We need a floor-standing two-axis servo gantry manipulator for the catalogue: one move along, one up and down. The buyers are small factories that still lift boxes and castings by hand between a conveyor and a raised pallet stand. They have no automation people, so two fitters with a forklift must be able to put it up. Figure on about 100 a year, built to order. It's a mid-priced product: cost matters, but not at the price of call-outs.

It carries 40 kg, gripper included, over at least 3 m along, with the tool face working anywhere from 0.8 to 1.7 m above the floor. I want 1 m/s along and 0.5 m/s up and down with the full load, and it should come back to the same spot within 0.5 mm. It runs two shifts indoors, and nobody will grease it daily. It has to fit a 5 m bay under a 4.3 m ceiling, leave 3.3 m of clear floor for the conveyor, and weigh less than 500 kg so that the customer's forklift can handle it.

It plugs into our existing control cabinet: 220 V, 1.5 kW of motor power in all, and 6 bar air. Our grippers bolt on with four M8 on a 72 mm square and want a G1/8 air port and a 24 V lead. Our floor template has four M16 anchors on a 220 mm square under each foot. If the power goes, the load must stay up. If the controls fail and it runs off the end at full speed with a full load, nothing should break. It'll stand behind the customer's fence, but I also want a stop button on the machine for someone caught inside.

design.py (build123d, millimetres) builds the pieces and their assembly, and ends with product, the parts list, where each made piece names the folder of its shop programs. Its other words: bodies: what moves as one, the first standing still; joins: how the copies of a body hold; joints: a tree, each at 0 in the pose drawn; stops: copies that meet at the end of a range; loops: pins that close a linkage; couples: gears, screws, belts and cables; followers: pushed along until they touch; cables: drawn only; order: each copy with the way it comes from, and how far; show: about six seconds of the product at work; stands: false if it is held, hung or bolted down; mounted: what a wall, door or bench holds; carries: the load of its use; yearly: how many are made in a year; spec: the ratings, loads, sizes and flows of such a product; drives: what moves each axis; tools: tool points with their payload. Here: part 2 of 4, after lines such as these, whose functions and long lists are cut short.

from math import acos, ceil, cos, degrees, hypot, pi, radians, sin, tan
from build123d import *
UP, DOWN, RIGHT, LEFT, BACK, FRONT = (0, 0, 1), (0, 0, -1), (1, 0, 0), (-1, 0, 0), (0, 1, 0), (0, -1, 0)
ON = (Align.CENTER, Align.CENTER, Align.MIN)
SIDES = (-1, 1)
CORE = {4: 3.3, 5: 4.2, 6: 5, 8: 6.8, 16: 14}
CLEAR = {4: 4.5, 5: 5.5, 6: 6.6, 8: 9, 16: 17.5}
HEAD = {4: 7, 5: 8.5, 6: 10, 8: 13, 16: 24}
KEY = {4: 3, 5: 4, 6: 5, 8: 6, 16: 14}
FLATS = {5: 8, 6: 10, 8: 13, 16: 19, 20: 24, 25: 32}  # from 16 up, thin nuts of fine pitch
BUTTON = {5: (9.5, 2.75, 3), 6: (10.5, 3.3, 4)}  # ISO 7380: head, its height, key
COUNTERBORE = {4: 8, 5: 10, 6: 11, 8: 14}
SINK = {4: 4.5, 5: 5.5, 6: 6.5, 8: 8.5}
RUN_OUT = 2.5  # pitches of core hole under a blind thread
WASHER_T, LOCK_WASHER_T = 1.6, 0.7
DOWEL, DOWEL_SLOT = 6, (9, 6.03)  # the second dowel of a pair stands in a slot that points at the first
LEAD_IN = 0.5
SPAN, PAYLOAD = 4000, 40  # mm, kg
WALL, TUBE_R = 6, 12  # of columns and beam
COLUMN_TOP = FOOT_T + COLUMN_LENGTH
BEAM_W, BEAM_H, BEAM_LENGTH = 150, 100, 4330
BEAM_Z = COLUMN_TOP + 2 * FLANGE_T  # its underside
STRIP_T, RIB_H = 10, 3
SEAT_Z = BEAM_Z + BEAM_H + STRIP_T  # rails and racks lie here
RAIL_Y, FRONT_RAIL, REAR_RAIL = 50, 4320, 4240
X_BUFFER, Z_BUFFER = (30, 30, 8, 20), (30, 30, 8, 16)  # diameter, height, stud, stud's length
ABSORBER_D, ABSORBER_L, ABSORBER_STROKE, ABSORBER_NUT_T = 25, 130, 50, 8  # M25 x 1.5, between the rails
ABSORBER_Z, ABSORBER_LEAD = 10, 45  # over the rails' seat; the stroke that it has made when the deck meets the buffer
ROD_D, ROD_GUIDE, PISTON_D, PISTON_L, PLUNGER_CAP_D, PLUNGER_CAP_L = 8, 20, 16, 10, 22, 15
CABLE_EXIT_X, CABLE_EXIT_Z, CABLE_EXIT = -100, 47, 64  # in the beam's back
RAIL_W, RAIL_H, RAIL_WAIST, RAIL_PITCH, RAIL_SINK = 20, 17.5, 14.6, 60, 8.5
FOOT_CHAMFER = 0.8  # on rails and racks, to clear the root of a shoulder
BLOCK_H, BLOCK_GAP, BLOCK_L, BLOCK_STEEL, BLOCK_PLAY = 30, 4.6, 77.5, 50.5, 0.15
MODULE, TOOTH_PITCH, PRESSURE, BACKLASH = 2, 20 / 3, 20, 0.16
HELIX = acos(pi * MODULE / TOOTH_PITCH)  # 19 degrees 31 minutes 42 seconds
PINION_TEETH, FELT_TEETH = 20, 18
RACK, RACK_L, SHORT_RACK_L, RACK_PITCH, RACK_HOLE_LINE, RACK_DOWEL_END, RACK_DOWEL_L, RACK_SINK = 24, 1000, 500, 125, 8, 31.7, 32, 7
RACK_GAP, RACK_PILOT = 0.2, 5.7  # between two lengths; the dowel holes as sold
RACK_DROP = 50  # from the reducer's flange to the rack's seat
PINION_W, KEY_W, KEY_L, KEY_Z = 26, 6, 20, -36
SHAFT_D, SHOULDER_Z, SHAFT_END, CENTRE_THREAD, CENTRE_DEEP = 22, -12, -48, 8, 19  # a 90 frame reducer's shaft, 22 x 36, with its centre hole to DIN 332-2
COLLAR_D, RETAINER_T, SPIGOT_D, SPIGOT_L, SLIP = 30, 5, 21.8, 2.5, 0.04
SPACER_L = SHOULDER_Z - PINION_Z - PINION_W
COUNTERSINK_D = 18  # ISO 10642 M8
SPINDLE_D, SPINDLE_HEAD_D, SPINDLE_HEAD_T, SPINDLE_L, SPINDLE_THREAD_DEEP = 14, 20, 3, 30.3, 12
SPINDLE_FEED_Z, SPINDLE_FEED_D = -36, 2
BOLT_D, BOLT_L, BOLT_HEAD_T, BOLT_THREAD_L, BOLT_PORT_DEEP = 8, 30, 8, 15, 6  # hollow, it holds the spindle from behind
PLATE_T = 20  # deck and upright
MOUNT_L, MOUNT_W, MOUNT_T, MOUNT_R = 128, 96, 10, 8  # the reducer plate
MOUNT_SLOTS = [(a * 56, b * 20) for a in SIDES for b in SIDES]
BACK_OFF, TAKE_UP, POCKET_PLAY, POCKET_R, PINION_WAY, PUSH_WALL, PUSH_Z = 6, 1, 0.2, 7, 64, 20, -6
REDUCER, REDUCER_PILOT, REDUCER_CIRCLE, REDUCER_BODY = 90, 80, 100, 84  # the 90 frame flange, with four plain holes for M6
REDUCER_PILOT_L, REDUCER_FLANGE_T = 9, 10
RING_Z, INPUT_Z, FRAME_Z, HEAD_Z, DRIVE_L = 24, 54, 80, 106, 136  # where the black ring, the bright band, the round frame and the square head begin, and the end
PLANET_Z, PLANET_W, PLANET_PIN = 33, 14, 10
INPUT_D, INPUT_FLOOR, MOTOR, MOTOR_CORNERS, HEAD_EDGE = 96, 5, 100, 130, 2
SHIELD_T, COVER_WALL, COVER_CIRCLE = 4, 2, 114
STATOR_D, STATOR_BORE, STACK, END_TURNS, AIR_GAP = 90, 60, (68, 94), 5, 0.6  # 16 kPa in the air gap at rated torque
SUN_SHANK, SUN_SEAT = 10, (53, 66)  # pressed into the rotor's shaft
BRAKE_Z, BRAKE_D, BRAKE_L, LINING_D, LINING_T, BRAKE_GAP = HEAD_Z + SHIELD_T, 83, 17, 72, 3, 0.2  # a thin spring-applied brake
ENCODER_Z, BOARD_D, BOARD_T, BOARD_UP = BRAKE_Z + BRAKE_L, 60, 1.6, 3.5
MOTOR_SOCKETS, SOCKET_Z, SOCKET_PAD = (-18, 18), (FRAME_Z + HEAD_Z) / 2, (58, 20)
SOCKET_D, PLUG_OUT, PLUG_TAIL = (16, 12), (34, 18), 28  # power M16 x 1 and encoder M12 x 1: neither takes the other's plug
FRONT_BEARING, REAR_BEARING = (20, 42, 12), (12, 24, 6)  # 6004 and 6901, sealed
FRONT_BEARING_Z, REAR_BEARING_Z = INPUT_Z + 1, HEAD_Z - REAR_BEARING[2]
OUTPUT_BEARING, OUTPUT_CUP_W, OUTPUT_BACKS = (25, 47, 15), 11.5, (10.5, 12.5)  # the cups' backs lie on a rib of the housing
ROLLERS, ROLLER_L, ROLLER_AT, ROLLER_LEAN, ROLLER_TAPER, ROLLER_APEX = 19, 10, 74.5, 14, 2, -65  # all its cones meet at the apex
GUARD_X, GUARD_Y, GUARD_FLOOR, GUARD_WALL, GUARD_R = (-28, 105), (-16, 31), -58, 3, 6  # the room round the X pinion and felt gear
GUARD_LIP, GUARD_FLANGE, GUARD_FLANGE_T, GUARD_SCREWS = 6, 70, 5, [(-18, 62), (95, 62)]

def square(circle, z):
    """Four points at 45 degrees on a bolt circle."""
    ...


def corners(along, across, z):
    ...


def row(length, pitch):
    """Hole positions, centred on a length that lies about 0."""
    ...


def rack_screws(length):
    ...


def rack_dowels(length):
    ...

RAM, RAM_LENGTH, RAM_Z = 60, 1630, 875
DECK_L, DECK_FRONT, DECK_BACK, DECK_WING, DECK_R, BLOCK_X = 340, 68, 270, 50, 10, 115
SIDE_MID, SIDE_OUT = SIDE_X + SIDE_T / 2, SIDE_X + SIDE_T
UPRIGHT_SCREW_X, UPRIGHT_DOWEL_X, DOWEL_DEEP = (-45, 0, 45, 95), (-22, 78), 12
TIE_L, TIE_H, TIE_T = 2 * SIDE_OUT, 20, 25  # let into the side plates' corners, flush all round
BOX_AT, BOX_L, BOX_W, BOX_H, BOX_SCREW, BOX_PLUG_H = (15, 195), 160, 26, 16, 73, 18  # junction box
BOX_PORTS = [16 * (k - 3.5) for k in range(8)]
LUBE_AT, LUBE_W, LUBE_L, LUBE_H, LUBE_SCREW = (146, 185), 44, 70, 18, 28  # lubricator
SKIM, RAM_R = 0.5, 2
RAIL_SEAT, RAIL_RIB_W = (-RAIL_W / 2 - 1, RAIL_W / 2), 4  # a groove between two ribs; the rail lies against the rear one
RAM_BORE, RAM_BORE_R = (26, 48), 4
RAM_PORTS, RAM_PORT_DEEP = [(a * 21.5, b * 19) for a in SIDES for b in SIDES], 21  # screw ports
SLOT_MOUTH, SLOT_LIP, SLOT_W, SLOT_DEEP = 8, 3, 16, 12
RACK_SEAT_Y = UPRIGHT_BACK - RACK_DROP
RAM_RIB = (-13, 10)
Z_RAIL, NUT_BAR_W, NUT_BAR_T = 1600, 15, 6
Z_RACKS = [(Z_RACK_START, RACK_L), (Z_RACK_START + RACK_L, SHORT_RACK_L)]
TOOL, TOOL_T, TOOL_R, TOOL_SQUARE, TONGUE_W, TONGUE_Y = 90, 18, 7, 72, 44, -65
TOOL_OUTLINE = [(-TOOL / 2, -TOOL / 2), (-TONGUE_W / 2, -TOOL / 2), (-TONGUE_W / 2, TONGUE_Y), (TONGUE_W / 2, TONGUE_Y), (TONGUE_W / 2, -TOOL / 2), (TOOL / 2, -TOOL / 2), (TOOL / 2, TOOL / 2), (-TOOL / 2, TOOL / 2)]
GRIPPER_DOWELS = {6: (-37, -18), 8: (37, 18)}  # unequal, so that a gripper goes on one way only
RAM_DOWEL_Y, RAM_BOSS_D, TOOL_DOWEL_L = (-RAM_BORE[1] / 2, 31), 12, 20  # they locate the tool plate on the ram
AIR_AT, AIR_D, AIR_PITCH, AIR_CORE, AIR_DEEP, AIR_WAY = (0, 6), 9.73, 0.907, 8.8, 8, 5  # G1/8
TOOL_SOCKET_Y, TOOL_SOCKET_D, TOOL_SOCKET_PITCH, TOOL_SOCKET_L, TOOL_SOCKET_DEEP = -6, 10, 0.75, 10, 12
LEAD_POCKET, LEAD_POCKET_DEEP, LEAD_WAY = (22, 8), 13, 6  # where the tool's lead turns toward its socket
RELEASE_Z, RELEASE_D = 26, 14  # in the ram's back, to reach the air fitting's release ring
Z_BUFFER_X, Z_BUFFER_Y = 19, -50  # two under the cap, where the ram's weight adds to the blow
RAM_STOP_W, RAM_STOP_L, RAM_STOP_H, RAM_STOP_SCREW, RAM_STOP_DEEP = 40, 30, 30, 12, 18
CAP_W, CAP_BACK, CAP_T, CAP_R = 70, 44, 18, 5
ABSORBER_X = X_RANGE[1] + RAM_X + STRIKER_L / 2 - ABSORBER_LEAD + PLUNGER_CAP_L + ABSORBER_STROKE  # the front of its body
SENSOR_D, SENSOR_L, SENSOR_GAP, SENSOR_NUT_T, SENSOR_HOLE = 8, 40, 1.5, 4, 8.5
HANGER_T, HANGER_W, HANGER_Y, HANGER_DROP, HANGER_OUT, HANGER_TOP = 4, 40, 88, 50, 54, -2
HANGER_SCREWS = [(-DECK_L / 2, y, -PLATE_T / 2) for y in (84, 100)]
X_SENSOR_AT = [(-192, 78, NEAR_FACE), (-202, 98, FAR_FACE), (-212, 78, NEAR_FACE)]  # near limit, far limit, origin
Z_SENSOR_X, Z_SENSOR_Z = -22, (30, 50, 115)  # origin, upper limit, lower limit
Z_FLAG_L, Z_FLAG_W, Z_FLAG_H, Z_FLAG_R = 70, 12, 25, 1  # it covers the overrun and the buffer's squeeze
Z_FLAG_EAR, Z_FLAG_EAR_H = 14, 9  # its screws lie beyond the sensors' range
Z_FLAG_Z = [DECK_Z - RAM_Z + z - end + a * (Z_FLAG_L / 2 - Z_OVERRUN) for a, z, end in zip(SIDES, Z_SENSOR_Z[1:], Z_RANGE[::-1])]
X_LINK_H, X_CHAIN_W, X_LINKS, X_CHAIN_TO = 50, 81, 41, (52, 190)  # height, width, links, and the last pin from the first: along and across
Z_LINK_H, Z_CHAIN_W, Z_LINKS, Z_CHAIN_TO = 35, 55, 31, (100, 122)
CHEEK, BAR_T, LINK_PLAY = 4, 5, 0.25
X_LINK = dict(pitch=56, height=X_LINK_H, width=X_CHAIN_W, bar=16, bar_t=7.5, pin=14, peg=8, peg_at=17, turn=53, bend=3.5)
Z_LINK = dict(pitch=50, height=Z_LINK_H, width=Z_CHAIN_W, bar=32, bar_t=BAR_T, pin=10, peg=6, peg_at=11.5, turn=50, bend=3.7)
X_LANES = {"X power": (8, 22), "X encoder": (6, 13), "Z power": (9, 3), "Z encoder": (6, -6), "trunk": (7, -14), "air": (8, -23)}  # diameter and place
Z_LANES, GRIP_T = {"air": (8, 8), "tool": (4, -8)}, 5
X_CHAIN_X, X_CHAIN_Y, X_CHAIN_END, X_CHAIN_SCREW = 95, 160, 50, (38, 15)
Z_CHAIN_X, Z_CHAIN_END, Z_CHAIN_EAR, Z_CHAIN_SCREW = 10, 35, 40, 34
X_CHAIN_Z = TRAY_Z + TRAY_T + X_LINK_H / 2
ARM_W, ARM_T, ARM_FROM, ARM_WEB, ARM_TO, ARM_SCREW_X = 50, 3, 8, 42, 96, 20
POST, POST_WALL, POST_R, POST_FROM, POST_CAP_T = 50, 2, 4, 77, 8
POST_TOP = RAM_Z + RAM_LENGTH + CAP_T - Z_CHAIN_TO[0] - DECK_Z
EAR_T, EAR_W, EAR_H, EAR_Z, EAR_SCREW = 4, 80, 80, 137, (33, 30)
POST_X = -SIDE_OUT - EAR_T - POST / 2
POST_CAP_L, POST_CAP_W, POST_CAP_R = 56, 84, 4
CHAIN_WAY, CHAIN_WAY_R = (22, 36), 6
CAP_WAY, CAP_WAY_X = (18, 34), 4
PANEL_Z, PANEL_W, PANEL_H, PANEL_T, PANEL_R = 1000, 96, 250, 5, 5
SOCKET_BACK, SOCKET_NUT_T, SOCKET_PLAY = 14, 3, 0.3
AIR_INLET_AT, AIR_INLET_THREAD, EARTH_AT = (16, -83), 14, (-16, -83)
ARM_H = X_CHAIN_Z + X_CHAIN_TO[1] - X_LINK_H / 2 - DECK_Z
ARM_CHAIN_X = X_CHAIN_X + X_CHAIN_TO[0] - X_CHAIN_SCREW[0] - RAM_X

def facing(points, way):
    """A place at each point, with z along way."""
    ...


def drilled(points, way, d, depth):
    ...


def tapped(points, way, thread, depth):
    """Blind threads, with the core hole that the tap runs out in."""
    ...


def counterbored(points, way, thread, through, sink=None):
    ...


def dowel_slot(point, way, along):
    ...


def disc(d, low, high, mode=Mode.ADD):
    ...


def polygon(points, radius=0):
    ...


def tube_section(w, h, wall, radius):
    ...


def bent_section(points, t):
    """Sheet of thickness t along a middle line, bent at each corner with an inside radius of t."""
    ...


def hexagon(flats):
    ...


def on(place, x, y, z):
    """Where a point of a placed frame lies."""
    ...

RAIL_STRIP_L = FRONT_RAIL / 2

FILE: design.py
def make_x_pinion_guard():
    """Hangs under the deck, open toward the rack only."""
    (left, right), (front, back) = GUARD_X, GUARD_Y
    middle, length, bottom = (left + right) / 2, right - left + 2 * GUARD_WALL, GUARD_FLOOR - GUARD_WALL
    from_front = (Align.CENTER, Align.MIN, Align.MIN)
    with BuildPart() as guard:
        with Locations((middle, front, bottom)):
            Box(length, back + GUARD_WALL - front, -PLATE_T - bottom, align=from_front)
        fillet(guard.edges().filter_by(Axis.Z).group_by(Axis.Y)[-1], GUARD_R)
        with Locations((middle, front - GUARD_LIP, bottom)):
            Box(length, GUARD_LIP, GUARD_WALL, align=from_front)
        with Locations((middle, front, -PLATE_T - GUARD_FLANGE_T)):
            Box(length, GUARD_FLANGE - front, GUARD_FLANGE_T, align=from_front)
        fillet(guard.edges().filter_by(Axis.Z).group_by(Axis.Y)[-1], GUARD_R)
        with BuildSketch(Plane.XY.offset(GUARD_FLOOR)):
            with Locations((middle, front)):
                RectangleRounded(right - left, 2 * (back - front), GUARD_R - GUARD_WALL)
        extrude(amount=-GUARD_FLOOR, mode=Mode.SUBTRACT)
        drilled([(x, y, -PLATE_T) for x, y in GUARD_SCREWS], DOWN, CLEAR[5], GUARD_FLANGE_T)
    return guard.part


TIE_HOLES = [(a * SIDE_MID, 0, TIE_H) for a in SIDES]


def make_tie_bar():
    """Joins the side plates at one end of the open front; the ram's buffers land on it, and press it onto its seats."""
    with BuildPart() as bar:
        Box(TIE_L, TIE_T, TIE_H, align=ON)
        counterbored(TIE_HOLES, DOWN, 6, TIE_H)
    return bar.part


def make_reducer_plate():
    with BuildPart() as plate:
        with BuildSketch():
            RectangleRounded(MOUNT_L, MOUNT_W, MOUNT_R)
            Circle(REDUCER_PILOT / 2, mode=Mode.SUBTRACT)  # H7, for the reducer's pilot
            with Locations(*[(x, y - (BACK_OFF - TAKE_UP) / 2) for x, y in MOUNT_SLOTS]):
                SlotCenterToCenter(BACK_OFF + TAKE_UP, CLEAR[6], rotation=90, mode=Mode.SUBTRACT)
        extrude(amount=-MOUNT_T)
        chamfer([e for e in plate.faces().sort_by(Axis.Z)[-1].edges().filter_by(GeomType.CIRCLE) if e.radius > MOUNT_R + 1], LEAD_IN)
        counterbored(square(REDUCER_CIRCLE, -MOUNT_T), UP, 6, MOUNT_T)
    return plate.part


def make_pinion_spacer():
    with BuildPart() as spacer:
        disc(COLLAR_D, 0, SPACER_L)
        disc(SHAFT_D + SLIP, 0, SPACER_L, Mode.SUBTRACT)
        chamfer(spacer.edges().filter_by(GeomType.CIRCLE), 0.3)
    return spacer.part


def make_pinion_retainer():
    """Its spigot centres it in the pinion and stops short of the shaft."""
    with BuildPart() as retainer:
        disc(COLLAR_D, 0, RETAINER_T)
        disc(SPIGOT_D, -SPIGOT_L, 0)
        for end in (0, -1):
            chamfer(retainer.faces().sort_by(Axis.Z)[end].edges(), LEAD_IN)
        with Locations((0, 0, RETAINER_T)):
            CounterSinkHole(CLEAR[CENTRE_THREAD] / 2, COUNTERSINK_D / 2, counter_sink_angle=90)
    return retainer.part


SPINDLE_HEAD_Z = -PLATE_T - SPINDLE_L


def make_felt_spindle():
    """Grease comes in through its bolt and leaves under the felt. With the bolt out, it slides off the plate with its gear."""
    with BuildPart() as spindle:
        disc(SPINDLE_HEAD_D, SPINDLE_HEAD_Z - SPINDLE_HEAD_T, SPINDLE_HEAD_Z)
        disc(SPINDLE_D, SPINDLE_HEAD_Z, -PLATE_T)
        chamfer(spindle.faces().sort_by(Axis.Z)[-1].edges(), LEAD_IN)
        drilled([(0, 0, -PLATE_T)], DOWN, CORE[BOLT_D], -PLATE_T - SPINDLE_FEED_Z + SPINDLE_FEED_D)
        drilled([(0, 0, -PLATE_T)], DOWN, BOLT_D, SPINDLE_THREAD_DEEP)
        drilled([(SPINDLE_D / 2, 0, SPINDLE_FEED_Z)], LEFT, SPINDLE_FEED_D, SPINDLE_D / 2)
    return spindle.part


def make_hollow_bolt():
    with BuildPart() as bolt:
        extrude(hexagon(FLATS[BOLT_D]), BOLT_HEAD_T)
        disc(BOLT_D, -BOLT_L, 0)
        chamfer(bolt.faces().sort_by(Axis.Z)[0].edges(), 1)
        disc(CORE[5], -BOLT_L, BOLT_HEAD_T, Mode.SUBTRACT)
        drilled([(0, 0, BOLT_HEAD_T)], DOWN, 5, BOLT_PORT_DEEP)
    return bolt.part


HANGER_LINE = [(-HANGER_T / 2, HANGER_TOP), (-HANGER_T / 2, HANGER_T / 2 - HANGER_DROP), (-HANGER_OUT, HANGER_T / 2 - HANGER_DROP)]
HANGER_HOLES = [(0, y - HANGER_Y, z) for _, y, z in HANGER_SCREWS]
HANGER_SENSORS = [(x + DECK_L / 2, y - HANGER_Y, -HANGER_DROP) for x, y, _ in X_SENSOR_AT]


def make_sensor_hanger():
    with BuildPart() as hanger:
        extrude(Plane.XZ * bent_section(HANGER_LINE, HANGER_T), HANGER_W / 2, both=True)
        drilled(HANGER_HOLES, LEFT, CLEAR[4], HANGER_T)
        drilled(HANGER_SENSORS, UP, SENSOR_HOLE, HANGER_T)
    return hanger.part


ARM_LINE = [(ARM_FROM, ARM_T / 2), (ARM_WEB, ARM_T / 2), (ARM_WEB, ARM_H - ARM_T / 2), (ARM_TO, ARM_H - ARM_T / 2)]
ARM_FOOT_HOLES = [(ARM_SCREW_X, b * X_CHAIN_SCREW[1], 0) for b in SIDES]
ARM_CHAIN_HOLES = [(ARM_CHAIN_X, b * X_CHAIN_SCREW[1], ARM_H) for b in SIDES]


def make_chain_arm():
    """Carries the X chain's moving end."""
    with BuildPart() as arm:
        extrude(Plane.XZ * bent_section(ARM_LINE, ARM_T), ARM_W / 2, both=True)
        drilled(ARM_FOOT_HOLES, UP, CLEAR[5], ARM_T)
        drilled(ARM_CHAIN_HOLES, DOWN, CLEAR[5], ARM_T)
    return arm.part


POST_L = POST_TOP - POST_CAP_T - POST_FROM
POST_CHAIN_X = Z_CHAIN_X - Z_CHAIN_TO[1] - POST_X


def make_chain_post():
    with BuildPart() as post:
        extrude(tube_section(POST, POST, POST_WALL, POST_R), POST_L)
    return post.part


def make_post_ear():
    with BuildPart() as ear:
        with BuildSketch():
            RectangleRounded(EAR_W, EAR_H, POST_CAP_R)
            with Locations(*[(u, v) for u, v, _ in corners(*EAR_SCREW, 0)]):
                Circle(CLEAR[5] / 2, mode=Mode.SUBTRACT)
        extrude(amount=EAR_T)
    return ear.part


POST_CAP_HOLES = [(POST_CHAIN_X, b * Z_CHAIN_SCREW, POST_CAP_T) for b in SIDES]


def make_post_cap():
    with BuildPart() as cap:
        with BuildSketch():
            RectangleRounded(POST_CAP_L, POST_CAP_W, POST_CAP_R)
            with Locations((POST_CHAIN_X, 0)):
                RectangleRounded(*CHAIN_WAY, CHAIN_WAY_R, mode=Mode.SUBTRACT)
        extrude(amount=POST_CAP_T)
        drilled(POST_CAP_HOLES, DOWN, 5, POST_CAP_T)
    return cap.part


# ================================================================ ram
RAM_RACK_HOLES = [(0, RACK_SEAT_Y, start + z) for start, length in Z_RACKS for z in rack_screws(length)]
RAM_RACK_DOWELS = [(0, RACK_SEAT_Y, start + z) for start, length in Z_RACKS for z in rack_dowels(length)]
Z_FLAG_HOLES = [(a * (Z_FLAG_L + Z_FLAG_EAR) / 2, 0, Z_FLAG_EAR_H) for a in SIDES]
RAM_FLAG_HOLES = [(Z_SENSOR_X, RAM / 2, z + u) for z in Z_FLAG_Z for u, _, _ in Z_FLAG_HOLES]
RAM_DOWELS, RAM_RELEASE = [(0, y, 0) for y in RAM_DOWEL_Y], (0, RACK_SEAT_Y + RIB_H, RELEASE_Z)
RAM_BACK_WALL, RAM_PORT_WALL = RACK_SEAT_Y - RAM_BORE[1] / 2, RAM / 2 - RAM_PORTS[-1][1]


def ram_section():
    """As extruded, with stock on the seats."""
    with BuildSketch() as section:
        RectangleRounded(RAM + 2 * SKIM, RAM, RAM_R)
        add(polygon([(RAM_RIB[0], 0), (RAM_RIB[1], 0), (RAM_RIB[1], RACK_SEAT_Y + SKIM), (-RACK_HOLE_LINE + SKIM, RACK_SEAT_Y + SKIM), (-RACK_HOLE_LINE + SKIM, RACK_SEAT_Y + RIB_H), (RAM_RIB[0], RACK_SEAT_Y + RIB_H)]))
        with Locations((0, RAIL_SEAT[0] - (RAIL_RIB_W - SKIM) / 2), (0, RAIL_SEAT[1] + (RAIL_RIB_W - SKIM) / 2)):
            Rectangle(RAM + 2 * RIB_H, RAIL_RIB_W + SKIM)
        RectangleRounded(*RAM_BORE, RAM_BORE_R, mode=Mode.SUBTRACT)
        with Locations((0, RAM_DOWEL_Y[0])):
            Circle(RAM_BOSS_D / 2)
        with Locations(*[(a * (RAM - SLOT_DEEP - SLOT_LIP) / 2, 0) for a in SIDES]):
            Rectangle(SLOT_DEEP - SLOT_LIP, SLOT_W, mode=Mode.SUBTRACT)
        with Locations(*[(a * RAM / 2, 0) for a in SIDES]):
            Rectangle(2 * SLOT_DEEP, SLOT_MOUTH, mode=Mode.SUBTRACT)
        with Locations(*RAM_PORTS):
            Circle(CORE[8] / 2, mode=Mode.SUBTRACT)
    return section.sketch


def make_ram():
    with BuildPart() as ram:
        extrude(ram_section(), RAM_LENGTH)
        with Locations(*[(a * (RAM / 2 + RIB_H), sum(RAIL_SEAT) / 2, 0) for a in SIDES]):  # rail seats and their shoulders
            Box(2 * RIB_H, RAIL_SEAT[1] - RAIL_SEAT[0], RAM_LENGTH, align=ON, mode=Mode.SUBTRACT)
        with Locations((-RACK_HOLE_LINE, RACK_SEAT_Y, 0)):  # rack seat and its shoulder
            Box(RACK, RIB_H, RAM_LENGTH, align=Align.MIN, mode=Mode.SUBTRACT)
        drilled(RAM_RACK_HOLES, FRONT, 6, RAM_BACK_WALL)
        drilled(RAM_RACK_DOWELS, FRONT, DOWEL, RAM_BACK_WALL)
        drilled(RAM_FLAG_HOLES, FRONT, 4, RAM_PORT_WALL)
        drilled([RAM_RELEASE], FRONT, RELEASE_D, RIB_H + RAM_BACK_WALL)
        drilled(RAM_DOWELS, UP, DOWEL, DOWEL_DEEP)
        drilled([(x, y, 0) for x, y in RAM_PORTS], UP, 8, RAM_PORT_DEEP)
        drilled([(x, y, RAM_LENGTH) for x, y in RAM_PORTS], DOWN, 8, RAM_PORT_DEEP)
    return ram.part


NUT_BAR_HOLES = [(x, 0, 0) for x in row(Z_RAIL, RAIL_PITCH)]


def make_nut_bar():
    """Lies in the ram's slot and takes the rail's screws."""
    with BuildPart() as bar:
        Box(Z_RAIL, NUT_BAR_W, NUT_BAR_T, align=(Align.CENTER, Align.CENTER, Align.MAX))
        drilled(NUT_BAR_HOLES, DOWN, 5, NUT_BAR_T)
    return bar.part


Z_FLAG_HALF = [(Z_FLAG_L / 2 + Z_FLAG_EAR, 0), (Z_FLAG_L / 2 + Z_FLAG_EAR, Z_FLAG_EAR_H), (Z_FLAG_L / 2, Z_FLAG_EAR_H), (Z_FLAG_L / 2, Z_FLAG_H)]
Z_FLAG_OUTLINE = Z_FLAG_HALF + [(-x, z) for x, z in Z_FLAG_HALF[::-1]]


def make_z_flag():
    """The Z sensors read its top, which is unbroken."""
    with BuildPart() as flag:
        extrude(Plane.XZ * polygon(Z_FLAG_OUTLINE, Z_FLAG_R), Z_FLAG_W / 2, both=True)
        drilled(Z_FLAG_HOLES, DOWN, CLEAR[4], Z_FLAG_EAR_H)
    return flag.part


TOOL_RAM_SCREWS = [(x, y, -TOOL_T) for x, y in RAM_PORTS]
TOOL_RAM_DOWEL = (0, RAM_DOWEL_Y[0], -TOOL_T)
TOOL_STOP_SCREWS = [(a * RAM_STOP_SCREW, Z_BUFFER_Y, -TOOL_T) for a in SIDES]
TOOL_THREADS = corners(TOOL_SQUARE / 2, TOOL_SQUARE / 2, -TOOL_T)
AIR_PORT, TOOL_SOCKET_AT = (-TOOL / 2, AIR_AT[1], -TOOL_T / 2), (TOOL / 2, TOOL_SOCKET_Y, -TOOL_T / 2)


def make_tool_plate():
    """Takes the gripper on a plain face, with four M8 and two H7 dowel holes; the G1/8 air port is in one edge and the M8 socket in the other."""
    with BuildPart() as plate:
        extrude(polygon(TOOL_OUTLINE, TOOL_R), -TOOL_T)
        counterbored(TOOL_RAM_SCREWS, UP, 8, TOOL_T)
        counterbored(TOOL_STOP_SCREWS, UP, 6, TOOL_T)
        drilled(TOOL_THREADS, UP, 8, TOOL_T)
        drilled([TOOL_RAM_DOWEL], UP, DOWEL, TOOL_T)
        dowel_slot(RAM_DOWELS[1], DOWN, BACK)
        for d, spot in GRIPPER_DOWELS.items():
            drilled([(*spot, -TOOL_T)], UP, d, TOOL_T)
        for mouth, way in (((*AIR_AT, 0), DOWN), (AIR_PORT, RIGHT)):
            drilled([mouth], way, AIR_D, AIR_DEEP)
            drilled([mouth], way, AIR_CORE, AIR_DEEP + RUN_OUT * AIR_PITCH)
        drilled([AIR_PORT], RIGHT, AIR_WAY, TOOL / 2)
        with BuildSketch():
            with Locations((0, TOOL_SOCKET_Y)):
                SlotOverall(*LEAD_POCKET)
        extrude(amount=-LEAD_POCKET_DEEP, mode=Mode.SUBTRACT)
        drilled([TOOL_SOCKET_AT], LEFT, TOOL_SOCKET_D, TOOL_SOCKET_DEEP)
        drilled([TOOL_SOCKET_AT], LEFT, TOOL_SOCKET_D - TOOL_SOCKET_PITCH, TOOL_SOCKET_DEEP + RUN_OUT * TOOL_SOCKET_PITCH)
        drilled([TOOL_SOCKET_AT], LEFT, LEAD_WAY, TOOL / 2)
    return plate.part


RAM_STOP_HOLES = [(a * RAM_STOP_SCREW, 0, 0) for a in SIDES]


def make_ram_stop():
    with BuildPart() as stop:
        Box(RAM_STOP_W, RAM_STOP_L, RAM_STOP_H, align=ON)
        tapped(RAM_STOP_HOLES, UP, 6, RAM_STOP_DEEP)
        tapped([(0, 0, RAM_STOP_H)], DOWN, Z_BUFFER[2], RAM_STOP_DEEP)
    return stop.part


CAP_OUTLINE = [(-CAP_W / 2, TONGUE_Y), (CAP_W / 2, TONGUE_Y), (CAP_W / 2, CAP_BACK), (-CAP_W / 2, CAP_BACK)]
CAP_RAM_SCREWS = [(x, y, CAP_T) for x, y in RAM_PORTS]
CAP_CHAIN_HOLES = [(Z_CHAIN_X, b * Z_CHAIN_SCREW, CAP_T) for b in SIDES]
CAP_BUFFER_HOLES = [(a * Z_BUFFER_X, Z_BUFFER_Y, CAP_T) for a in SIDES]


def make_ram_cap():
    """Carries the Z chain, and the two buffers that end the ram's way down."""
    with BuildPart() as cap:
        extrude(polygon(CAP_OUTLINE, CAP_R), CAP_T)
        with BuildSketch():
            with Locations((CAP_WAY_X, 0)):
                RectangleRounded(*CAP_WAY, CHAIN_WAY_R)
        extrude(amount=CAP_T, mode=Mode.SUBTRACT)
        counterbored(CAP_RAM_SCREWS, DOWN, 8, CAP_T)
        drilled(CAP_CHAIN_HOLES, DOWN, 5, CAP_T)
        drilled(CAP_BUFFER_HOLES, DOWN, Z_BUFFER[2], CAP_T)
    return cap.part


# ================================================================ bought: guides, racks and pinions
def rail_section(play):
    w, n, h = RAIL_W / 2 + play, RAIL_WAIST / 2 + play, RAIL_H
    half = [(w - FOOT_CHAMFER, -play), (w, FOOT_CHAMFER - play), (w, 0.45 * h), (n, 0.58 * h), (n, 0.68 * h), (w, 0.8 * h), (w, 0.95 * h + play), (w - 0.05 * h, h + play)]
    return Plane.YZ * polygon(half + [(-y, z) for y, z in half[::-1]])


def make_rail(length):
    """The caps over its screws are left off"""
    with BuildPart() as rail:
        extrude(rail_section(0), length / 2, both=True)
        with Locations(*[(x, 0, RAIL_H) for x in row(length, RAIL_PITCH)]):
            CounterBoreHole(3, 4.75, RAIL_SINK, RAIL_H)
    return rail.part


def make_block(body, width, along, across, thread, deep):
    """Its preloaded balls are drawn as a gap round the rail"""
    with BuildPart() as block:
        with Locations((0, 0, BLOCK_GAP)):
            Box(BLOCK_STEEL, body, BLOCK_H - BLOCK_GAP, align=ON)
            Box(BLOCK_L, body - 1.5, BLOCK_H - BLOCK_GAP - 1.2, align=ON)  # end caps with their wipers
        with Locations((0, 0, BLOCK_H - 10)):
            Box(BLOCK_STEEL, width, 10, align=ON)
        chamfer(block.edges().filter_by(Axis.X).group_by(Axis.Z)[-1], 0.6)
        with Locations(*facing([(BLOCK_L / 2, 0, 23.5)], RIGHT)):  # grease nipple
            Cylinder(4, 3, align=ON)
            Cylinder(2.5, 9, align=ON)
        extrude(rail_section(BLOCK_PLAY), BLOCK_L, both=True, mode=Mode.SUBTRACT)
        drilled(corners(along / 2, across / 2, BLOCK_H), DOWN, thread, deep)
    return block.part


def rack_length(length):
    """Right-hand teeth toward +y, with half a tooth space at each end. Its two pilot holes are reamed together with its seat, once it is gauged and screwed down."""
    slope = tan(radians(PRESSURE)) / cos(HELIX)
    line, skew = RACK - MODULE, RACK * tan(HELIX)
    gap = [(-(TOOTH_PITCH / 4 + h * slope), line + h) for h in (MODULE, -1.25 * MODULE)]
    gap += [(-x, y) for x, y in gap[::-1]]
    teeth = [(k * TOOTH_PITCH + x + skew / 2, y) for k in range(-2, round(length / TOOTH_PITCH) + 3) for x, y in gap]
    with BuildPart() as rack:
        extrude(polygon([(teeth[-1][0], 0), *teeth[::-1], (teeth[0][0], 0)]), hypot(skew, RACK), dir=Vector(-skew, 0, RACK).normalized())
        with Locations((length / 2, 0, 0)):
            Box(length - RACK_GAP, RACK, RACK, align=(Align.CENTER, Align.MIN, Align.MIN), mode=Mode.INTERSECT)
        chamfer(rack.edges().filter_by(Axis.X).group_by(Axis.Y)[0].sort_by(Axis.Z)[0], FOOT_CHAMFER)
        counterbored([(x, RACK_HOLE_LINE, RACK) for x in rack_screws(length)], DOWN, 6, RACK, RACK_SINK)
        drilled([(x, RACK_HOLE_LINE, RACK) for x in rack_dowels(length)], DOWN, DOWEL, RACK)
    return rack.part


def make_rack(*lengths):
    """A matched set as one piece; its lengths are laid one by one against a tooth gauge"""
    shapes = {length: rack_length(length) for length in set(lengths)}
    return Part([Pos(sum(lengths[:k])) * shapes[length].solid() for k, length in enumerate(lengths)])


def gear_outline(teeth, module, shift=0, tip=1, root=1.25, thinner=0.06, helix=0):
    """Involute teeth, the first on +x; module and shift are normal to the tooth."""
    radius, slope = teeth * module / cos(helix) / 2, tan(radians(PRESSURE)) / cos(helix)
    base, outer, inner = radius / hypot(1, slope), radius + (tip + shift) * module, radius + (shift - root) * module
    start = max(base, inner)

    def flank(r, side, middle):
        involute = [tan(a) - a for a in (acos(base / radius), acos(base / max(r, base)))]
        angle = middle + side * (pi / 2 / teeth + (shift * module * slope - thinner / 2) / radius + involute[0] - involute[1])
        return r * cos(angle), r * sin(angle)

    edges = []
    for middle in (2 * pi * k / teeth for k in range(teeth)):
        for side in SIDES:
            edges.append(Edge.make_three_point_arc(*(flank(r, side, middle) for r in (start, (start + outer) / 2, outer))))
            if start > inner:
                edges.append(Edge.make_line(flank(inner, side, middle), flank(start, side, middle)))
        edges.append(Edge.make_line(flank(outer, -1, middle), flank(outer, 1, middle)))
        edges.append(Edge.make_line(flank(inner, 1, middle), flank(inner, -1, middle + 2 * pi / teeth)))
    return Face(Wire(edges))


def helical_teeth(teeth, width):
    """Left-hand, from z = 0 up; at half width a tooth points to -y."""
    twist = degrees(width * tan(HELIX) / (teeth * TOOTH_PITCH / 2 / pi))
    outline = Rot(0, 0, twist / 2 - 90) * gear_outline(teeth, MODULE, thinner=BACKLASH, helix=HELIX)
    return Solid.extrude_linear_with_rotation(outline, (0, 0, 0), (0, 0, width), -twist)


def make_pinion():
    with BuildPart() as pinion:
        add(helical_teeth(PINION_TEETH, PINION_W))
        disc(SHAFT_D + 0.02, 0, PINION_W, Mode.SUBTRACT)
        Box(SHAFT_D / 2 + 2.8, KEY_W, PINION_W, align=(Align.MIN, Align.CENTER, Align.MIN), mode=Mode.SUBTRACT)  # DIN 6885 keyway
    return pinion.part

def make_key():
    with BuildPart() as key:
        with BuildSketch(Plane.YZ.offset(SHAFT_D / 2 - 3.5)):
            with Locations((0, KEY_Z)):
                SlotOverall(KEY_L, KEY_W, rotation=90)
        extrude(amount=KEY_W)
    return key.part


def make_felt_gear():
    with BuildPart() as gear:
        add(helical_teeth(FELT_TEETH, RACK))
        disc(SPINDLE_HEAD_D, RACK, RACK_DROP - PLATE_T - 0.3)
        disc(SPINDLE_D + 0.1, 0, RACK_DROP, Mode.SUBTRACT)
    return gear.part


# ================================================================ bought: geared servo motor, its planetary stage of 90 frame
def ring_teeth(stage):
    return stage["sun"] + 2 * stage["planet"]


def ratio(stage):
    return 1 + ring_teeth(stage) / stage["sun"]


def planet_places(stage):
    """Each planet on its pin, turned into mesh with the sun."""
    orbit = stage["module"] * (stage["sun"] + stage["planet"]) / 2
    return [Rot(0, 0, a) * Pos(orbit, 0, PLANET_Z) * Rot(0, 0, 180 + (a * stage["sun"] - 180) / stage["planet"]) for a in (0, 120, 240)]


def make_inner_ring(bore, outside, width):
    middle, ball = (bore + outside) / 4, 0.28 * (outside - bore)
    with BuildPart() as ring:
        disc(2 * middle - 0.6 * ball, 0, width)
        disc(bore, 0, width, Mode.SUBTRACT)
        with Locations((0, 0, width / 2)):
            Torus(middle, ball / 2 + 0.04, mode=Mode.SUBTRACT)
    return ring.part


def make_outer_ring(bore, outside, width):
    """In one with its balls"""
    middle, ball = (bore + outside) / 4, 0.28 * (outside - bore)
    with BuildPart() as ring:
        disc(outside, 0, width)
        disc(2 * middle + 0.6 * ball, 0, width, Mode.SUBTRACT)
        with Locations((0, 0, width / 2)):
            with PolarLocations(middle, 10):
                Sphere(ball / 2, rotation=(0, 90, 0))
    return ring.part


def cone_radius(z, angle):
    return (z - ROLLER_APEX) * tan(radians(angle))


def make_bearing_cup(bore, outside, width):
    """The outer ring of a taper roller bearing, with its back on z = 0."""
    with BuildPart() as cup:
        disc(outside, 0, OUTPUT_CUP_W)
        Cone(*(cone_radius(z, ROLLER_LEAN + ROLLER_TAPER) + 0.04 for z in (0, OUTPUT_CUP_W)), OUTPUT_CUP_W, align=ON, mode=Mode.SUBTRACT)
    return cup.part


def make_bearing_cone(bore, outside, width):
    """The inner ring in one with its rollers, and without their cage"""
    ribs = (2, width - 2.5)
    small, large = (cone_radius(z, ROLLER_LEAN - ROLLER_TAPER) + 0.1 for z in ribs)
    with BuildPart() as cone:
        with BuildSketch(Plane.XZ):
            add(polygon([(bore / 2, 0), (small + 0.6, 0), (small + 0.6, ribs[0]), (small, ribs[0]), (large, ribs[1]), (large + 1.8, ribs[1]), (large + 1.8, width), (bore / 2, width)]))
        revolve(axis=Axis.Z)
        with Locations(*[Rot(0, 0, 360 * k / ROLLERS) * Pos(0, 0, ROLLER_APEX) * Rot(0, ROLLER_LEAN, 0) * Pos(0, 0, ROLLER_AT) for k in range(ROLLERS)]):
            Cone(*((ROLLER_AT + a * ROLLER_L / 2) * tan(radians(ROLLER_TAPER)) for a in SIDES), ROLLER_L)
    return cone.part


def rounded_square(side, diagonal):
    with BuildSketch() as outline:
        Rectangle(side, side)
        Circle(diagonal / 2, mode=Mode.INTERSECT)
    return outline.sketch


def make_reducer_housing():
    with BuildPart() as housing:
        extrude(rounded_square(REDUCER, 114), REDUCER_FLANGE_T)
        disc(REDUCER_PILOT - 0.02, -REDUCER_PILOT_L, 0)
        disc(REDUCER_BODY, REDUCER_FLANGE_T, RING_Z)
        disc(79, RING_Z, RING_Z + 3)
        disc(42, *OUTPUT_BACKS, Mode.SUBTRACT)
        disc(OUTPUT_BEARING[1], -REDUCER_PILOT_L, OUTPUT_BACKS[0], Mode.SUBTRACT)
        disc(OUTPUT_BEARING[1], OUTPUT_BACKS[1], RING_Z + 3, Mode.SUBTRACT)
        drilled(square(REDUCER_CIRCLE, 0), UP, CLEAR[6], REDUCER_FLANGE_T)
    return housing.part


def make_shaft_seal():
    with BuildPart() as seal:
        with BuildSketch(Plane.XZ):
            with Locations((OUTPUT_BEARING[1] / 2, -REDUCER_PILOT_L)):
                add(polygon([(-7.45, 2.8), (-6, 0), (0, 0), (0, 4), (-1.2, 4), (-1.2, 1.2), (-5.2, 1.2), (-6.4, 3.6)]))
        revolve(axis=Axis.Z)
    return seal.part


def make_ring_gear(stage):
    teeth = ring_teeth(stage)
    with BuildPart() as ring:
        disc(REDUCER_BODY + 2, RING_Z, INPUT_Z)
        disc(79, RING_Z, PLANET_Z - 0.5, Mode.SUBTRACT)
        disc(79, PLANET_Z + PLANET_W + 0.5, INPUT_Z, Mode.SUBTRACT)
        gaps = gear_outline(teeth, stage["module"], -stage["shift"], tip=1.25, root=0.95, thinner=-0.06)
        extrude(Pos(0, 0, RING_Z) * Rot(0, 0, 180 / teeth * (1 - stage["planet"] % 2)) * gaps, INPUT_Z - RING_Z, dir=UP, mode=Mode.SUBTRACT)
    return ring.part


def make_planet(stage):
    with BuildPart() as planet:
        extrude(gear_outline(stage["planet"], stage["module"], -stage["shift"]), PLANET_W, dir=UP)
        disc(PLANET_PIN + 0.06, 0, PLANET_W, Mode.SUBTRACT)
    return planet.part


def make_carrier(stage):
    """Planet carrier and output shaft in one."""
    low, high = PLANET_Z - 0.2, PLANET_Z + PLANET_W + 0.2
    nut, collar = (z + a * OUTPUT_BEARING[2] for a, z in zip(SIDES, OUTPUT_BACKS))
    with BuildPart() as carrier:
        disc(SHAFT_D, SHAFT_END, SHOULDER_Z)
        chamfer(carrier.faces().sort_by(Axis.Z)[0].edges(), LEAD_IN)
        disc(32, SHOULDER_Z, nut)  # the ring nut that preloads the bearings and on which the seal runs
        disc(OUTPUT_BEARING[0], nut, collar)
        disc(34, collar, collar + 1)
        disc(64, collar + 1, low)
        disc(64, high, high + 3.3)
        disc(26, high, high + 3.3, Mode.SUBTRACT)
        with Locations(*[on(place, 0, 0, -0.2) for place in planet_places(stage)]):
            Cylinder(PLANET_PIN / 2, high - low, align=ON)
        with Locations((0, 0, low)):
            with PolarLocations(26, 3, start_angle=60):
                Cylinder(5, high - low, align=ON)
        add(make_key(), mode=Mode.SUBTRACT)
        tapped([(0, 0, SHAFT_END)], UP, CENTRE_THREAD, CENTRE_DEEP)
    return carrier.part


def make_sun(stage):
    top = PLANET_Z + PLANET_W + 2
    with BuildPart() as sun:
        extrude(Pos(0, 0, PLANET_Z + 0.3) * gear_outline(stage["sun"], stage["module"], stage["shift"], tip=0.95), PLANET_W + 2, dir=UP)
        disc(SUN_SHANK, top, SUN_SEAT[1])
        disc(FRONT_BEARING[0], top, SUN_SEAT[0])
    return sun.part


# ================================================================ bought: its motor, built onto the ring gear without a coupling
def make_input_housing():
    """Closes the gear, and carries the rotor's front bearing and the stator."""
    seat = FRONT_BEARING_Z + FRONT_BEARING[2]
    with BuildPart() as housing:
        disc(INPUT_D, INPUT_Z, FRAME_Z)
        chamfer(housing.faces().sort_by(Axis.Z)[0].edges(), (INPUT_D - REDUCER_BODY) / 2 - 1)
        disc(79, INPUT_Z - 3, INPUT_Z)
        disc(68, INPUT_Z - 3, INPUT_Z, Mode.SUBTRACT)
        disc(STATOR_D, INPUT_Z + INPUT_FLOOR, FRAME_Z, Mode.SUBTRACT)
        disc(50, INPUT_Z, seat)
        disc(36, INPUT_Z, seat, Mode.SUBTRACT)
        disc(FRONT_BEARING[1], FRONT_BEARING_Z, seat, Mode.SUBTRACT)
    return housing.part


def make_motor_frame():
    with BuildPart() as frame:
        disc(MOTOR, FRAME_Z, HEAD_Z)
        with Locations((0, 0, SOCKET_Z)):
            Box(SOCKET_PAD[0], MOTOR / 2, SOCKET_PAD[1], align=(Align.CENTER, Align.MIN, Align.CENTER))
        disc(STATOR_D, FRAME_Z, HEAD_Z, Mode.SUBTRACT)
        for x, d in zip(MOTOR_SOCKETS, SOCKET_D):
            with Locations(*facing([(x, MOTOR / 2, SOCKET_Z)], BACK)):
                Cylinder(d / 2, 12, align=ON)
            drilled([(x, MOTOR / 2 + 12, SOCKET_Z)], FRONT, d - 4, 8)
    return frame.part


def stator_slots():
    with BuildSketch() as slots:
        with PolarLocations(0, 12):
            add(polygon([(32, -4), (40, -6), (40, 6), (32, 4)]))
    return Pos(0, 0, STACK[0]) * slots.sketch


def make_stator():
    with BuildPart() as stator:
        disc(STATOR_D, *STACK)
        disc(STATOR_BORE, *STACK, Mode.SUBTRACT)
        extrude(stator_slots(), STACK[1] - STACK[0], mode=Mode.SUBTRACT)
    return stator.part


def make_winding():
    ends = (STACK[0] - END_TURNS, STACK[1] + END_TURNS)
    with BuildPart() as winding:
        disc(STATOR_D - 6, *ends)
        disc(STATOR_BORE + 3, *ends, Mode.SUBTRACT)
        disc(STATOR_D, *STACK, Mode.SUBTRACT)
        extrude(stator_slots(), STACK[1] - STACK[0])
    return winding.part


def make_rotor():
    """Shaft, ten magnets and the encoder's code disc."""
    with BuildPart() as rotor:
        disc(FRONT_BEARING[0], SUN_SEAT[0], STACK[0])
        disc(24, FRONT_BEARING_Z + FRONT_BEARING[2], STACK[0])
        disc(STATOR_BORE - 2 * AIR_GAP, *STACK)
        with Locations((0, 0, STACK[0])):
            with PolarLocations(STATOR_BORE / 2, 10):
                Box(7, 2, STACK[1] - STACK[0], align=ON, mode=Mode.SUBTRACT)
        disc(15, STACK[1], REAR_BEARING_Z)
        disc(REAR_BEARING[0], REAR_BEARING_Z, ENCODER_Z + 0.5)
        disc(36, ENCODER_Z + 0.5, ENCODER_Z + 1.5)
        disc(SUN_SHANK, *SUN_SEAT, Mode.SUBTRACT)
    return rotor.part


def make_end_shield():
    with BuildPart() as shield:
        extrude(Pos(0, 0, HEAD_Z) * rounded_square(MOTOR, MOTOR_CORNERS), SHIELD_T)
        disc(STATOR_D, HEAD_Z - 2, HEAD_Z)
        disc(32, REAR_BEARING_Z, HEAD_Z)
        disc(REAR_BEARING[1], REAR_BEARING_Z, HEAD_Z, Mode.SUBTRACT)
        disc(19, HEAD_Z, BRAKE_Z, Mode.SUBTRACT)
    return shield.part


def make_encoder_cover():
    """Has room for the brake. In one with its four sunk screws"""
    screws, floor, board = square(COVER_CIRCLE, DRIVE_L), DRIVE_L - COVER_WALL, ENCODER_Z + BOARD_UP + BOARD_T
    with BuildPart() as cover:
        extrude(Pos(0, 0, BRAKE_Z) * rounded_square(MOTOR, MOTOR_CORNERS), DRIVE_L - BRAKE_Z)
        chamfer(cover.faces().sort_by(Axis.Z)[-1].edges(), HEAD_EDGE)
        disc(STATOR_D, BRAKE_Z, floor, Mode.SUBTRACT)
        with Locations((0, 0, board)):
            with PolarLocations(25, 3):
                Cylinder(3, floor - board, align=ON)
        drilled(screws, DOWN, COUNTERBORE[4], SINK[4])
        with Locations(*[(x, y, z - SINK[4]) for x, y, z in screws]):
            Cylinder(HEAD[4] / 2, 4, align=ON)
        for spot in screws:
            extrude(Pos(*spot) * hexagon(KEY[4]), -3, mode=Mode.SUBTRACT)
    return cover.part


def make_encoder_board():
    with BuildPart() as board:
        disc(BOARD_D, ENCODER_Z + BOARD_UP, ENCODER_Z + BOARD_UP + BOARD_T)
        with Locations(*[(x, 0, ENCODER_Z + BOARD_UP) for x in (14, -24)]):  # reading head and processor
            Box(8, 8, 1.5, align=(Align.CENTER, Align.CENTER, Align.MAX))
    return board.part


def make_brake_magnet():
    """Coil body and armature in one, on three spacers; released, and without their springs"""
    armature = BRAKE_Z + LINING_T + 2 * BRAKE_GAP
    with BuildPart() as magnet:
        disc(BRAKE_D, armature, ENCODER_Z)
        disc(26, armature, ENCODER_Z, Mode.SUBTRACT)
        disc(BRAKE_D, armature + 3, armature + 3.4, Mode.SUBTRACT)
        with Locations((0, 0, BRAKE_Z)):
            with PolarLocations((BRAKE_D + LINING_D) / 4, 3):
                Cylinder(2, BRAKE_L, align=ON)
    return magnet.part


def make_brake_disc():
    with BuildPart() as lining:
        disc(LINING_D, BRAKE_Z + BRAKE_GAP, BRAKE_Z + BRAKE_GAP + LINING_T)
        disc(22, BRAKE_Z + BRAKE_GAP, BRAKE_Z + 10)
        disc(REAR_BEARING[0], BRAKE_Z, ENCODER_Z, Mode.SUBTRACT)
    return lining.part


def make_motor_plug(thread, out):
    """Angled and keyed; its cable leaves along +x."""
    with BuildPart() as plug:
        disc(thread + 3, 2, out + thread / 2 + 3)
        chamfer(plug.faces().sort_by(Axis.Z)[-1].edges(), 3)
        with Locations(*facing([(0, 0, out)], RIGHT)):
            Cylinder(thread / 2 - 1, PLUG_TAIL, align=ON)
        disc(thread, 2, 12, Mode.SUBTRACT)
    return plug.part


# ================================================================ bought: chains, sensors, fittings
def inner_cheeks(size, x, toward):
    """Round-ended at x, each with a pin and a stop peg. The end brackets have the peg too: they lock at straight, so that the upright chain stands."""
    pitch, height, width = size["pitch"], size["height"], size["width"]
    with BuildPart() as cheeks:
        for side in SIDES:
            plane = Plane.XY.offset(side * (width / 2 - 2 * CHEEK))
            with BuildSketch(plane):
                with Locations((x, 0)):
                    Circle(height / 2)
                with Locations((x + toward * pitch / 4, 0)):
                    Rectangle(pitch / 2, height)
            extrude(amount=side * (CHEEK - LINK_PLAY))
            with BuildSketch(plane):
                with Locations((x, 0)):
                    Circle(size["pin"] / 2)
                with Locations((x + toward * size["peg_at"], 0)):
                    Circle(size["peg"] / 2)
            extrude(amount=side * (2 * CHEEK - 1))
    return cheeks.part


def cross_bars(size):
    """Those on one side snap open, so that cables are laid in with their plugs on; drawn shut"""
    pitch, height, width = size["pitch"], size["height"], size["width"]
    with BuildPart() as bars:
        with Locations((pitch / 2, 0, 0)):
            Box(pitch - height - 2, height, width)
            Box(size["bar"], height, width - 4 * CHEEK - 2 * LINK_PLAY)
            Box(size["bar"], height - 2 * size["bar_t"], width - 4 * CHEEK, mode=Mode.SUBTRACT)
    return bars.part


def make_inner_link(size):
    """A link runs from its own pin at the origin to the next link's on +x."""
    with BuildPart() as link:
        add([cross_bars(size), inner_cheeks(size, 0, 1), inner_cheeks(size, size["pitch"], -1)])
    return link.part


def make_outer_link(size):
    """Its slots end on the pegs at straight, without play."""
    pitch, turn, slack = size["pitch"], size["turn"], degrees(LINK_PLAY / size["peg_at"])
    with BuildPart() as link:
        add(cross_bars(size))
        for side in SIDES:
            with BuildSketch(Plane.XY.offset(side * (size["width"] / 2 - CHEEK))):
                SlotCenterPoint((pitch / 2, 0), (0, 0), size["height"])
                for x, start in ((0, 180 - turn), (pitch, slack)):
                    SlotArc(CenterArc((x, 0), size["peg_at"], start, turn - slack), size["peg"] + 2 * LINK_PLAY, mode=Mode.SUBTRACT)
                    with Locations((x, 0)):
                        Circle(size["pin"] / 2 + LINK_PLAY, mode=Mode.SUBTRACT)
            extrude(amount=side * CHEEK)
    return link.part


def make_x_chain_end():
    """Screwed down through its floor; its pin is the origin. Each cable drops into its open comb and is held by a tie, which is left off"""
    with BuildPart() as end:
        with Locations((-X_CHAIN_SCREW[0], 0, 0)):
            Box(2 * (X_CHAIN_END - X_CHAIN_SCREW[0]), X_LINK_H, X_CHAIN_W)
            with Locations((0, BAR_T, 0)):
                Box(X_CHAIN_END, X_LINK_H, X_CHAIN_W - 4 * CHEEK, mode=Mode.SUBTRACT)
        with Locations((GRIP_T / 2 - X_CHAIN_END, 0, 0)):
            Box(GRIP_T, X_LINK_H, X_CHAIN_W)
        with BuildSketch(Plane.YZ.offset(-X_CHAIN_END)):
            for d, lane in X_LANES.values():
                with Locations((X_LINK_H / 2, -lane)):
                    SlotCenterToCenter(X_LINK_H, d + LINK_PLAY)
        extrude(amount=GRIP_T, mode=Mode.SUBTRACT)
        add(inner_cheeks(X_LINK, 0, -1))
        drilled([(-X_CHAIN_SCREW[0], 0, b * X_CHAIN_SCREW[1]) for b in SIDES], FRONT, CLEAR[5], X_LINK_H)
    return end.part


def make_z_chain_end():
    """Stands on its ears, at -x of its pin; its comb lies open when a cross bar is lifted."""
    with BuildPart() as end:
        with Locations((-Z_CHAIN_END, 0, 0)):
            Box(Z_CHAIN_END - Z_LINK_H / 2 - 1, Z_LINK_H, Z_CHAIN_W, align=(Align.MIN, Align.CENTER, Align.CENTER))
            Box(BAR_T, Z_LINK_H, 2 * Z_CHAIN_EAR, align=(Align.MIN, Align.CENTER, Align.CENTER))
            Box(2 * Z_CHAIN_END, Z_LINK_H - 2 * BAR_T, Z_CHAIN_W - 4 * CHEEK, mode=Mode.SUBTRACT)
        with BuildSketch(Plane.YZ.offset(-Z_CHAIN_END)):  # comb
            Rectangle(Z_LINK_H, Z_CHAIN_W)
            for d, lane in Z_LANES.values():
                with Locations((0, lane)):
                    Rectangle(Z_LINK_H - 2 * BAR_T, d + LINK_PLAY, mode=Mode.SUBTRACT)
        extrude(amount=GRIP_T)
        add(inner_cheeks(Z_LINK, 0, -1))
        drilled([(-Z_CHAIN_END, 0, b * Z_CHAIN_SCREW) for b in SIDES], RIGHT, CLEAR[5], BAR_T)
    return end.part


def make_cable_entry():
    """Opens round the cables, and its hole squeezes it shut on them; drawn squeezed and in one piece"""
    with BuildPart() as grommet:
        disc(CABLE_EXIT + 4, -WALL - 1.5, -WALL)
        disc(CABLE_EXIT, -WALL, 0)
        disc(CABLE_EXIT + 4, 0, 1.5)
        for d, lane in X_LANES.values():
            drilled([(-lane, BEAM_Z + CABLE_EXIT_Z - X_CHAIN_Z, 1.5)], DOWN, d, WALL + 3)
    return grommet.part


def make_buffer(d, height, stud, length):
    with BuildPart() as buffer:
        disc(d, 0, height)
        fillet(buffer.faces().sort_by(Axis.Z)[-1].edges(), d / 6)
        disc(stud, -length, 0)
    return buffer.part


def make_shock_absorber():
    """Its front is on z = 0. Oil, orifices and return spring are left out"""
    with BuildPart() as body:
        disc(ABSORBER_D, -ABSORBER_L, 0)
        chamfer(body.edges().filter_by(GeomType.CIRCLE), 1)
        disc(ROD_D + 0.1, -ROD_GUIDE, 0, Mode.SUBTRACT)
        disc(PISTON_D + 0.1, -ROD_GUIDE - ABSORBER_STROKE - PISTON_L, -ROD_GUIDE, Mode.SUBTRACT)
    return body.part


def make_absorber_plunger():
    with BuildPart() as plunger:
        disc(PLUNGER_CAP_D, ABSORBER_STROKE, ABSORBER_STROKE + PLUNGER_CAP_L)
        fillet(plunger.faces().sort_by(Axis.Z)[-1].edges(), 2)
        disc(ROD_D, -ROD_GUIDE, ABSORBER_STROKE)
        disc(PISTON_D, -ROD_GUIDE - PISTON_L, -ROD_GUIDE)
    return plunger.part


def make_sensor():
    """Its sensing face is on z = 0."""
    with BuildPart() as sensor:
        disc(SENSOR_D, 0, SENSOR_L)
        chamfer(sensor.edges().filter_by(GeomType.CIRCLE), LEAD_IN)
    return sensor.part


def make_junction_box():
    with BuildPart() as box:
        with BuildSketch():
            RectangleRounded(BOX_L, BOX_W, 4)
        extrude(amount=BOX_H)
        drilled([(x, 0, BOX_H) for x in BOX_PORTS], DOWN, 8, 8)
        drilled([(a * BOX_SCREW, 0, 0) for a in SIDES], UP, CLEAR[4], BOX_H)
    return box.part


def make_sensor_plug():
    """Angled; drawn round, with its cable leaving the side"""
    with BuildPart() as plug:
        disc(11, 0, BOX_PLUG_H)
        chamfer(plug.faces().sort_by(Axis.Z)[-1].edges(), 1.5)
        disc(8, -6, 0)
    return plug.part


def make_lubricator():
    with BuildPart() as lubricator:
        with BuildSketch():
            RectangleRounded(LUBE_W, LUBE_L, 4)
        extrude(amount=LUBE_H)
        disc(LUBE_W - 2, LUBE_H, 95)
        fillet(lubricator.faces().sort_by(Axis.Z)[-1].edges(), 8)
        drilled([(0, b * LUBE_SCREW, 0) for b in SIDES], UP, CLEAR[5], LUBE_H)
        for b in SIDES:  # push-in outlets
            drilled([(12, b * LUBE_L / 2, LUBE_H / 2)], (0, -b, 0), 4.2, 12)
    return lubricator.part


def make_grease_elbow():
    with BuildPart() as elbow:
        extrude(hexagon(8), 4)
        disc(5, -4, 0)
        disc(10.5, 4, 17)
        with Locations(*facing([(0, 0, 12)], RIGHT)):
            Cylinder(4.8, 18.5, align=ON)
        disc(2.5, -4, 12, Mode.SUBTRACT)
        drilled([(0, 0, 12)], RIGHT, 4.2, 18.5)
    return elbow.part


def make_air_fitting():
    with BuildPart() as fitting:
        extrude(hexagon(14), 5)
        disc(13.8, 5, 21)
        disc(AIR_D, -6, 0)
        disc(6, -6, 21, Mode.SUBTRACT)
        disc(8.2, 2.5, 21, Mode.SUBTRACT)
    return fitting.part


def make_air_inlet():
    with BuildPart() as inlet:
        extrude(hexagon(17), 5)
        disc(13.8, 5, 12)
        disc(AIR_INLET_THREAD, -22, 0)
        disc(8.2, -22, 12, Mode.SUBTRACT)
    return inlet.part


def socket_nose(thread, out, poles, key):
    """From z = 0 out: a shell round the insert, with its poles and, at that angle, its keyway."""
    with BuildPart() as nose:
        disc(thread - 2, 0, out)
        disc(thread - 4, 0, out, Mode.SUBTRACT)
        disc(thread - 5, 0, out - 1)
        with PolarLocations(thread / 2 - 4, poles):
            Cylinder(0.4, out, align=ON, mode=Mode.SUBTRACT)
        with PolarLocations(thread / 2 - 2.5, 1, start_angle=key):
            Box(1, 1, out, align=ON, mode=Mode.SUBTRACT)
    return nose.part


def make_panel_socket(thread, out, poles, key):
    """Comes on its lead, from behind the plate, and is held by a nut in front."""
    with BuildPart() as socket:
        disc(thread - 2, -SOCKET_BACK, -PANEL_T)
        disc(thread + 4, -PANEL_T - 3, -PANEL_T)
        disc(thread, -PANEL_T, 2 * SOCKET_NUT_T)
        with Locations((0, 0, 2 * SOCKET_NUT_T)):
            add(socket_nose(thread, out, poles, key))
    return socket.part


def make_tool_socket():
    with BuildPart() as socket:
        extrude(hexagon(12), 2)
        disc(TOOL_SOCKET_D, -TOOL_SOCKET_L, 0)
        with Locations((0, 0, 2)):
            add(socket_nose(TOOL_SOCKET_D + 1, 5, 4, 45))
    return socket.part


def make_stop_button():
    """Its head, which latches 5 mm in, is drawn in one with its collar"""
    with BuildPart() as button:
        disc(29.5, 0, 11)
        disc(20, 11, 20)
        disc(40, 20, 39)
        fillet(button.faces().sort_by(Axis.Z)[-1].edges(), 6)
        disc(22, -PANEL_T - 12, 0)
    return button.part


def make_stop_contacts():
    """Screws onto the button's neck and clamps the plate."""
    with BuildPart() as contacts:
        disc(30, -PANEL_T - 14, -PANEL_T)
        with Locations((0, 0, -PANEL_T - 42)):
            Box(22, 30, 28, align=ON)
        disc(22, -PANEL_T - 13, -PANEL_T, Mode.SUBTRACT)
    return contacts.part


def make_earth_lug():
    with BuildPart() as lug:
        with BuildSketch():
            Circle(6)
            Rectangle(5, 12, align=(Align.CENTER, Align.MIN))
            Circle(3.2, mode=Mode.SUBTRACT)
        extrude(amount=1)
        with Locations((0, 11, 0)):
            Box(5, 9, 4.5, align=(Align.CENTER, Align.MIN, Align.MIN))
    return lug.part


# ================================================================ bought: fasteners
def shank(d, length):
    with BuildPart() as rod:
        disc(d, -length, 0)
        chamfer(rod.faces().sort_by(Axis.Z)[0].edges(), LEAD_IN)
    return rod.part


def make_cap_screw(d, length):
    with BuildPart() as screw:
        disc(HEAD[d], 0, d)
        chamfer(screw.faces().sort_by(Axis.Z)[-1].edges(), 0.1 * d)
        add(shank(d, length))
        extrude(Pos(0, 0, d) * hexagon(KEY[d]), -0.55 * d, mode=Mode.SUBTRACT)
    return screw.part


def make_button_screw(d, length):
    head, height, key = BUTTON[d]
    with BuildPart() as screw:
        disc(head, 0, height)
        chamfer(screw.faces().sort_by(Axis.Z)[-1].edges(), 0.4 * d)
        add(shank(d, length))
        extrude(Pos(0, 0, height) * hexagon(key), -0.4 * d, mode=Mode.SUBTRACT)
    return screw.part


def make_countersunk_screw(d, length):
    with BuildPart() as screw:
        Cone(d / 2, 1.12 * d, 0.62 * d, align=(Align.CENTER, Align.CENTER, Align.MAX))
        add(shank(d, length))
        extrude(hexagon(KEY[d] - 1), -0.4 * d, mode=Mode.SUBTRACT)
    return screw.part


def make_set_screw(d, length):
    with BuildPart() as screw:
        add(shank(d, length))
        extrude(hexagon(d / 2), -0.5 * d, mode=Mode.SUBTRACT)
    return screw.part


def make_nut(d, height):
    with BuildPart() as nut:
        extrude(hexagon(FLATS[d]), height)
        disc(d, 0, height, Mode.SUBTRACT)
    return nut.part


def make_lock_nut():
    with BuildPart() as nut:
        add(make_nut(5, 4.7))
        disc(7.5, 4.7, 6.2)
        disc(5, 0, 6.2, Mode.SUBTRACT)
    return nut.part


def make_washer():
    with BuildPart() as washer:
        disc(12, 0, WASHER_T)
        disc(6.4, 0, WASHER_T, Mode.SUBTRACT)
    return washer.part


def make_lock_washer():
    with BuildPart() as washer:
        disc(11, 0, LOCK_WASHER_T)
        disc(6.4, 0, LOCK_WASHER_T, Mode.SUBTRACT)
        with PolarLocations(5.5, 8):
            Box(2, 1.6, LOCK_WASHER_T, align=ON, mode=Mode.SUBTRACT)
    return washer.part


def make_dowel(d, length):
    with BuildPart() as dowel:
        disc(d, 0, length)
        chamfer(dowel.edges().filter_by(GeomType.CIRCLE), 0.6)
    return dowel.part


# ================================================================ where the copies go
def frame(origin, x_dir, z_dir):
    return Location(Plane(origin=origin, x_dir=x_dir, z_dir=z_dir))


def heads(place, points, way, sunk=0):
    """Screws whose heads look along way, so far under the face that the points lie on."""
    return [place * spot * Pos(0, 0, -sunk) for spot in facing(points, way)]


WORLD = Location()
COLUMNS = [Pos(a * SPAN / 2, 0, 0) for a in SIDES]
INWARD = [Rot(0, 0, 0), Rot(0, 0, 180)]  # near and far half, from one description of the near one
CAPS = [column * Pos(0, 0, COLUMN_TOP) for column in COLUMNS]
BEAM = Pos(0, 0, BEAM_Z)
RAIL_STRIP, RACK_STRIP = (Pos(0, b * RAIL_Y, SEAT_Z - STRIP_T) for b in SIDES)
RAIL_STRIPS = [RAIL_STRIP * Pos(a * RAIL_STRIP_L / 2, 0, 0) for a in SIDES]
COVERS = [turn * frame((-BEAM_LENGTH / 2, 0, BEAM_Z + (BEAM_H + STRIP_T) / 2), FRONT, LEFT) for turn in INWARD]
ABSORBERS = [turn * frame((-ABSORBER_X, 0, SEAT_Z + ABSORBER_Z), BACK, RIGHT) for turn in INWARD]
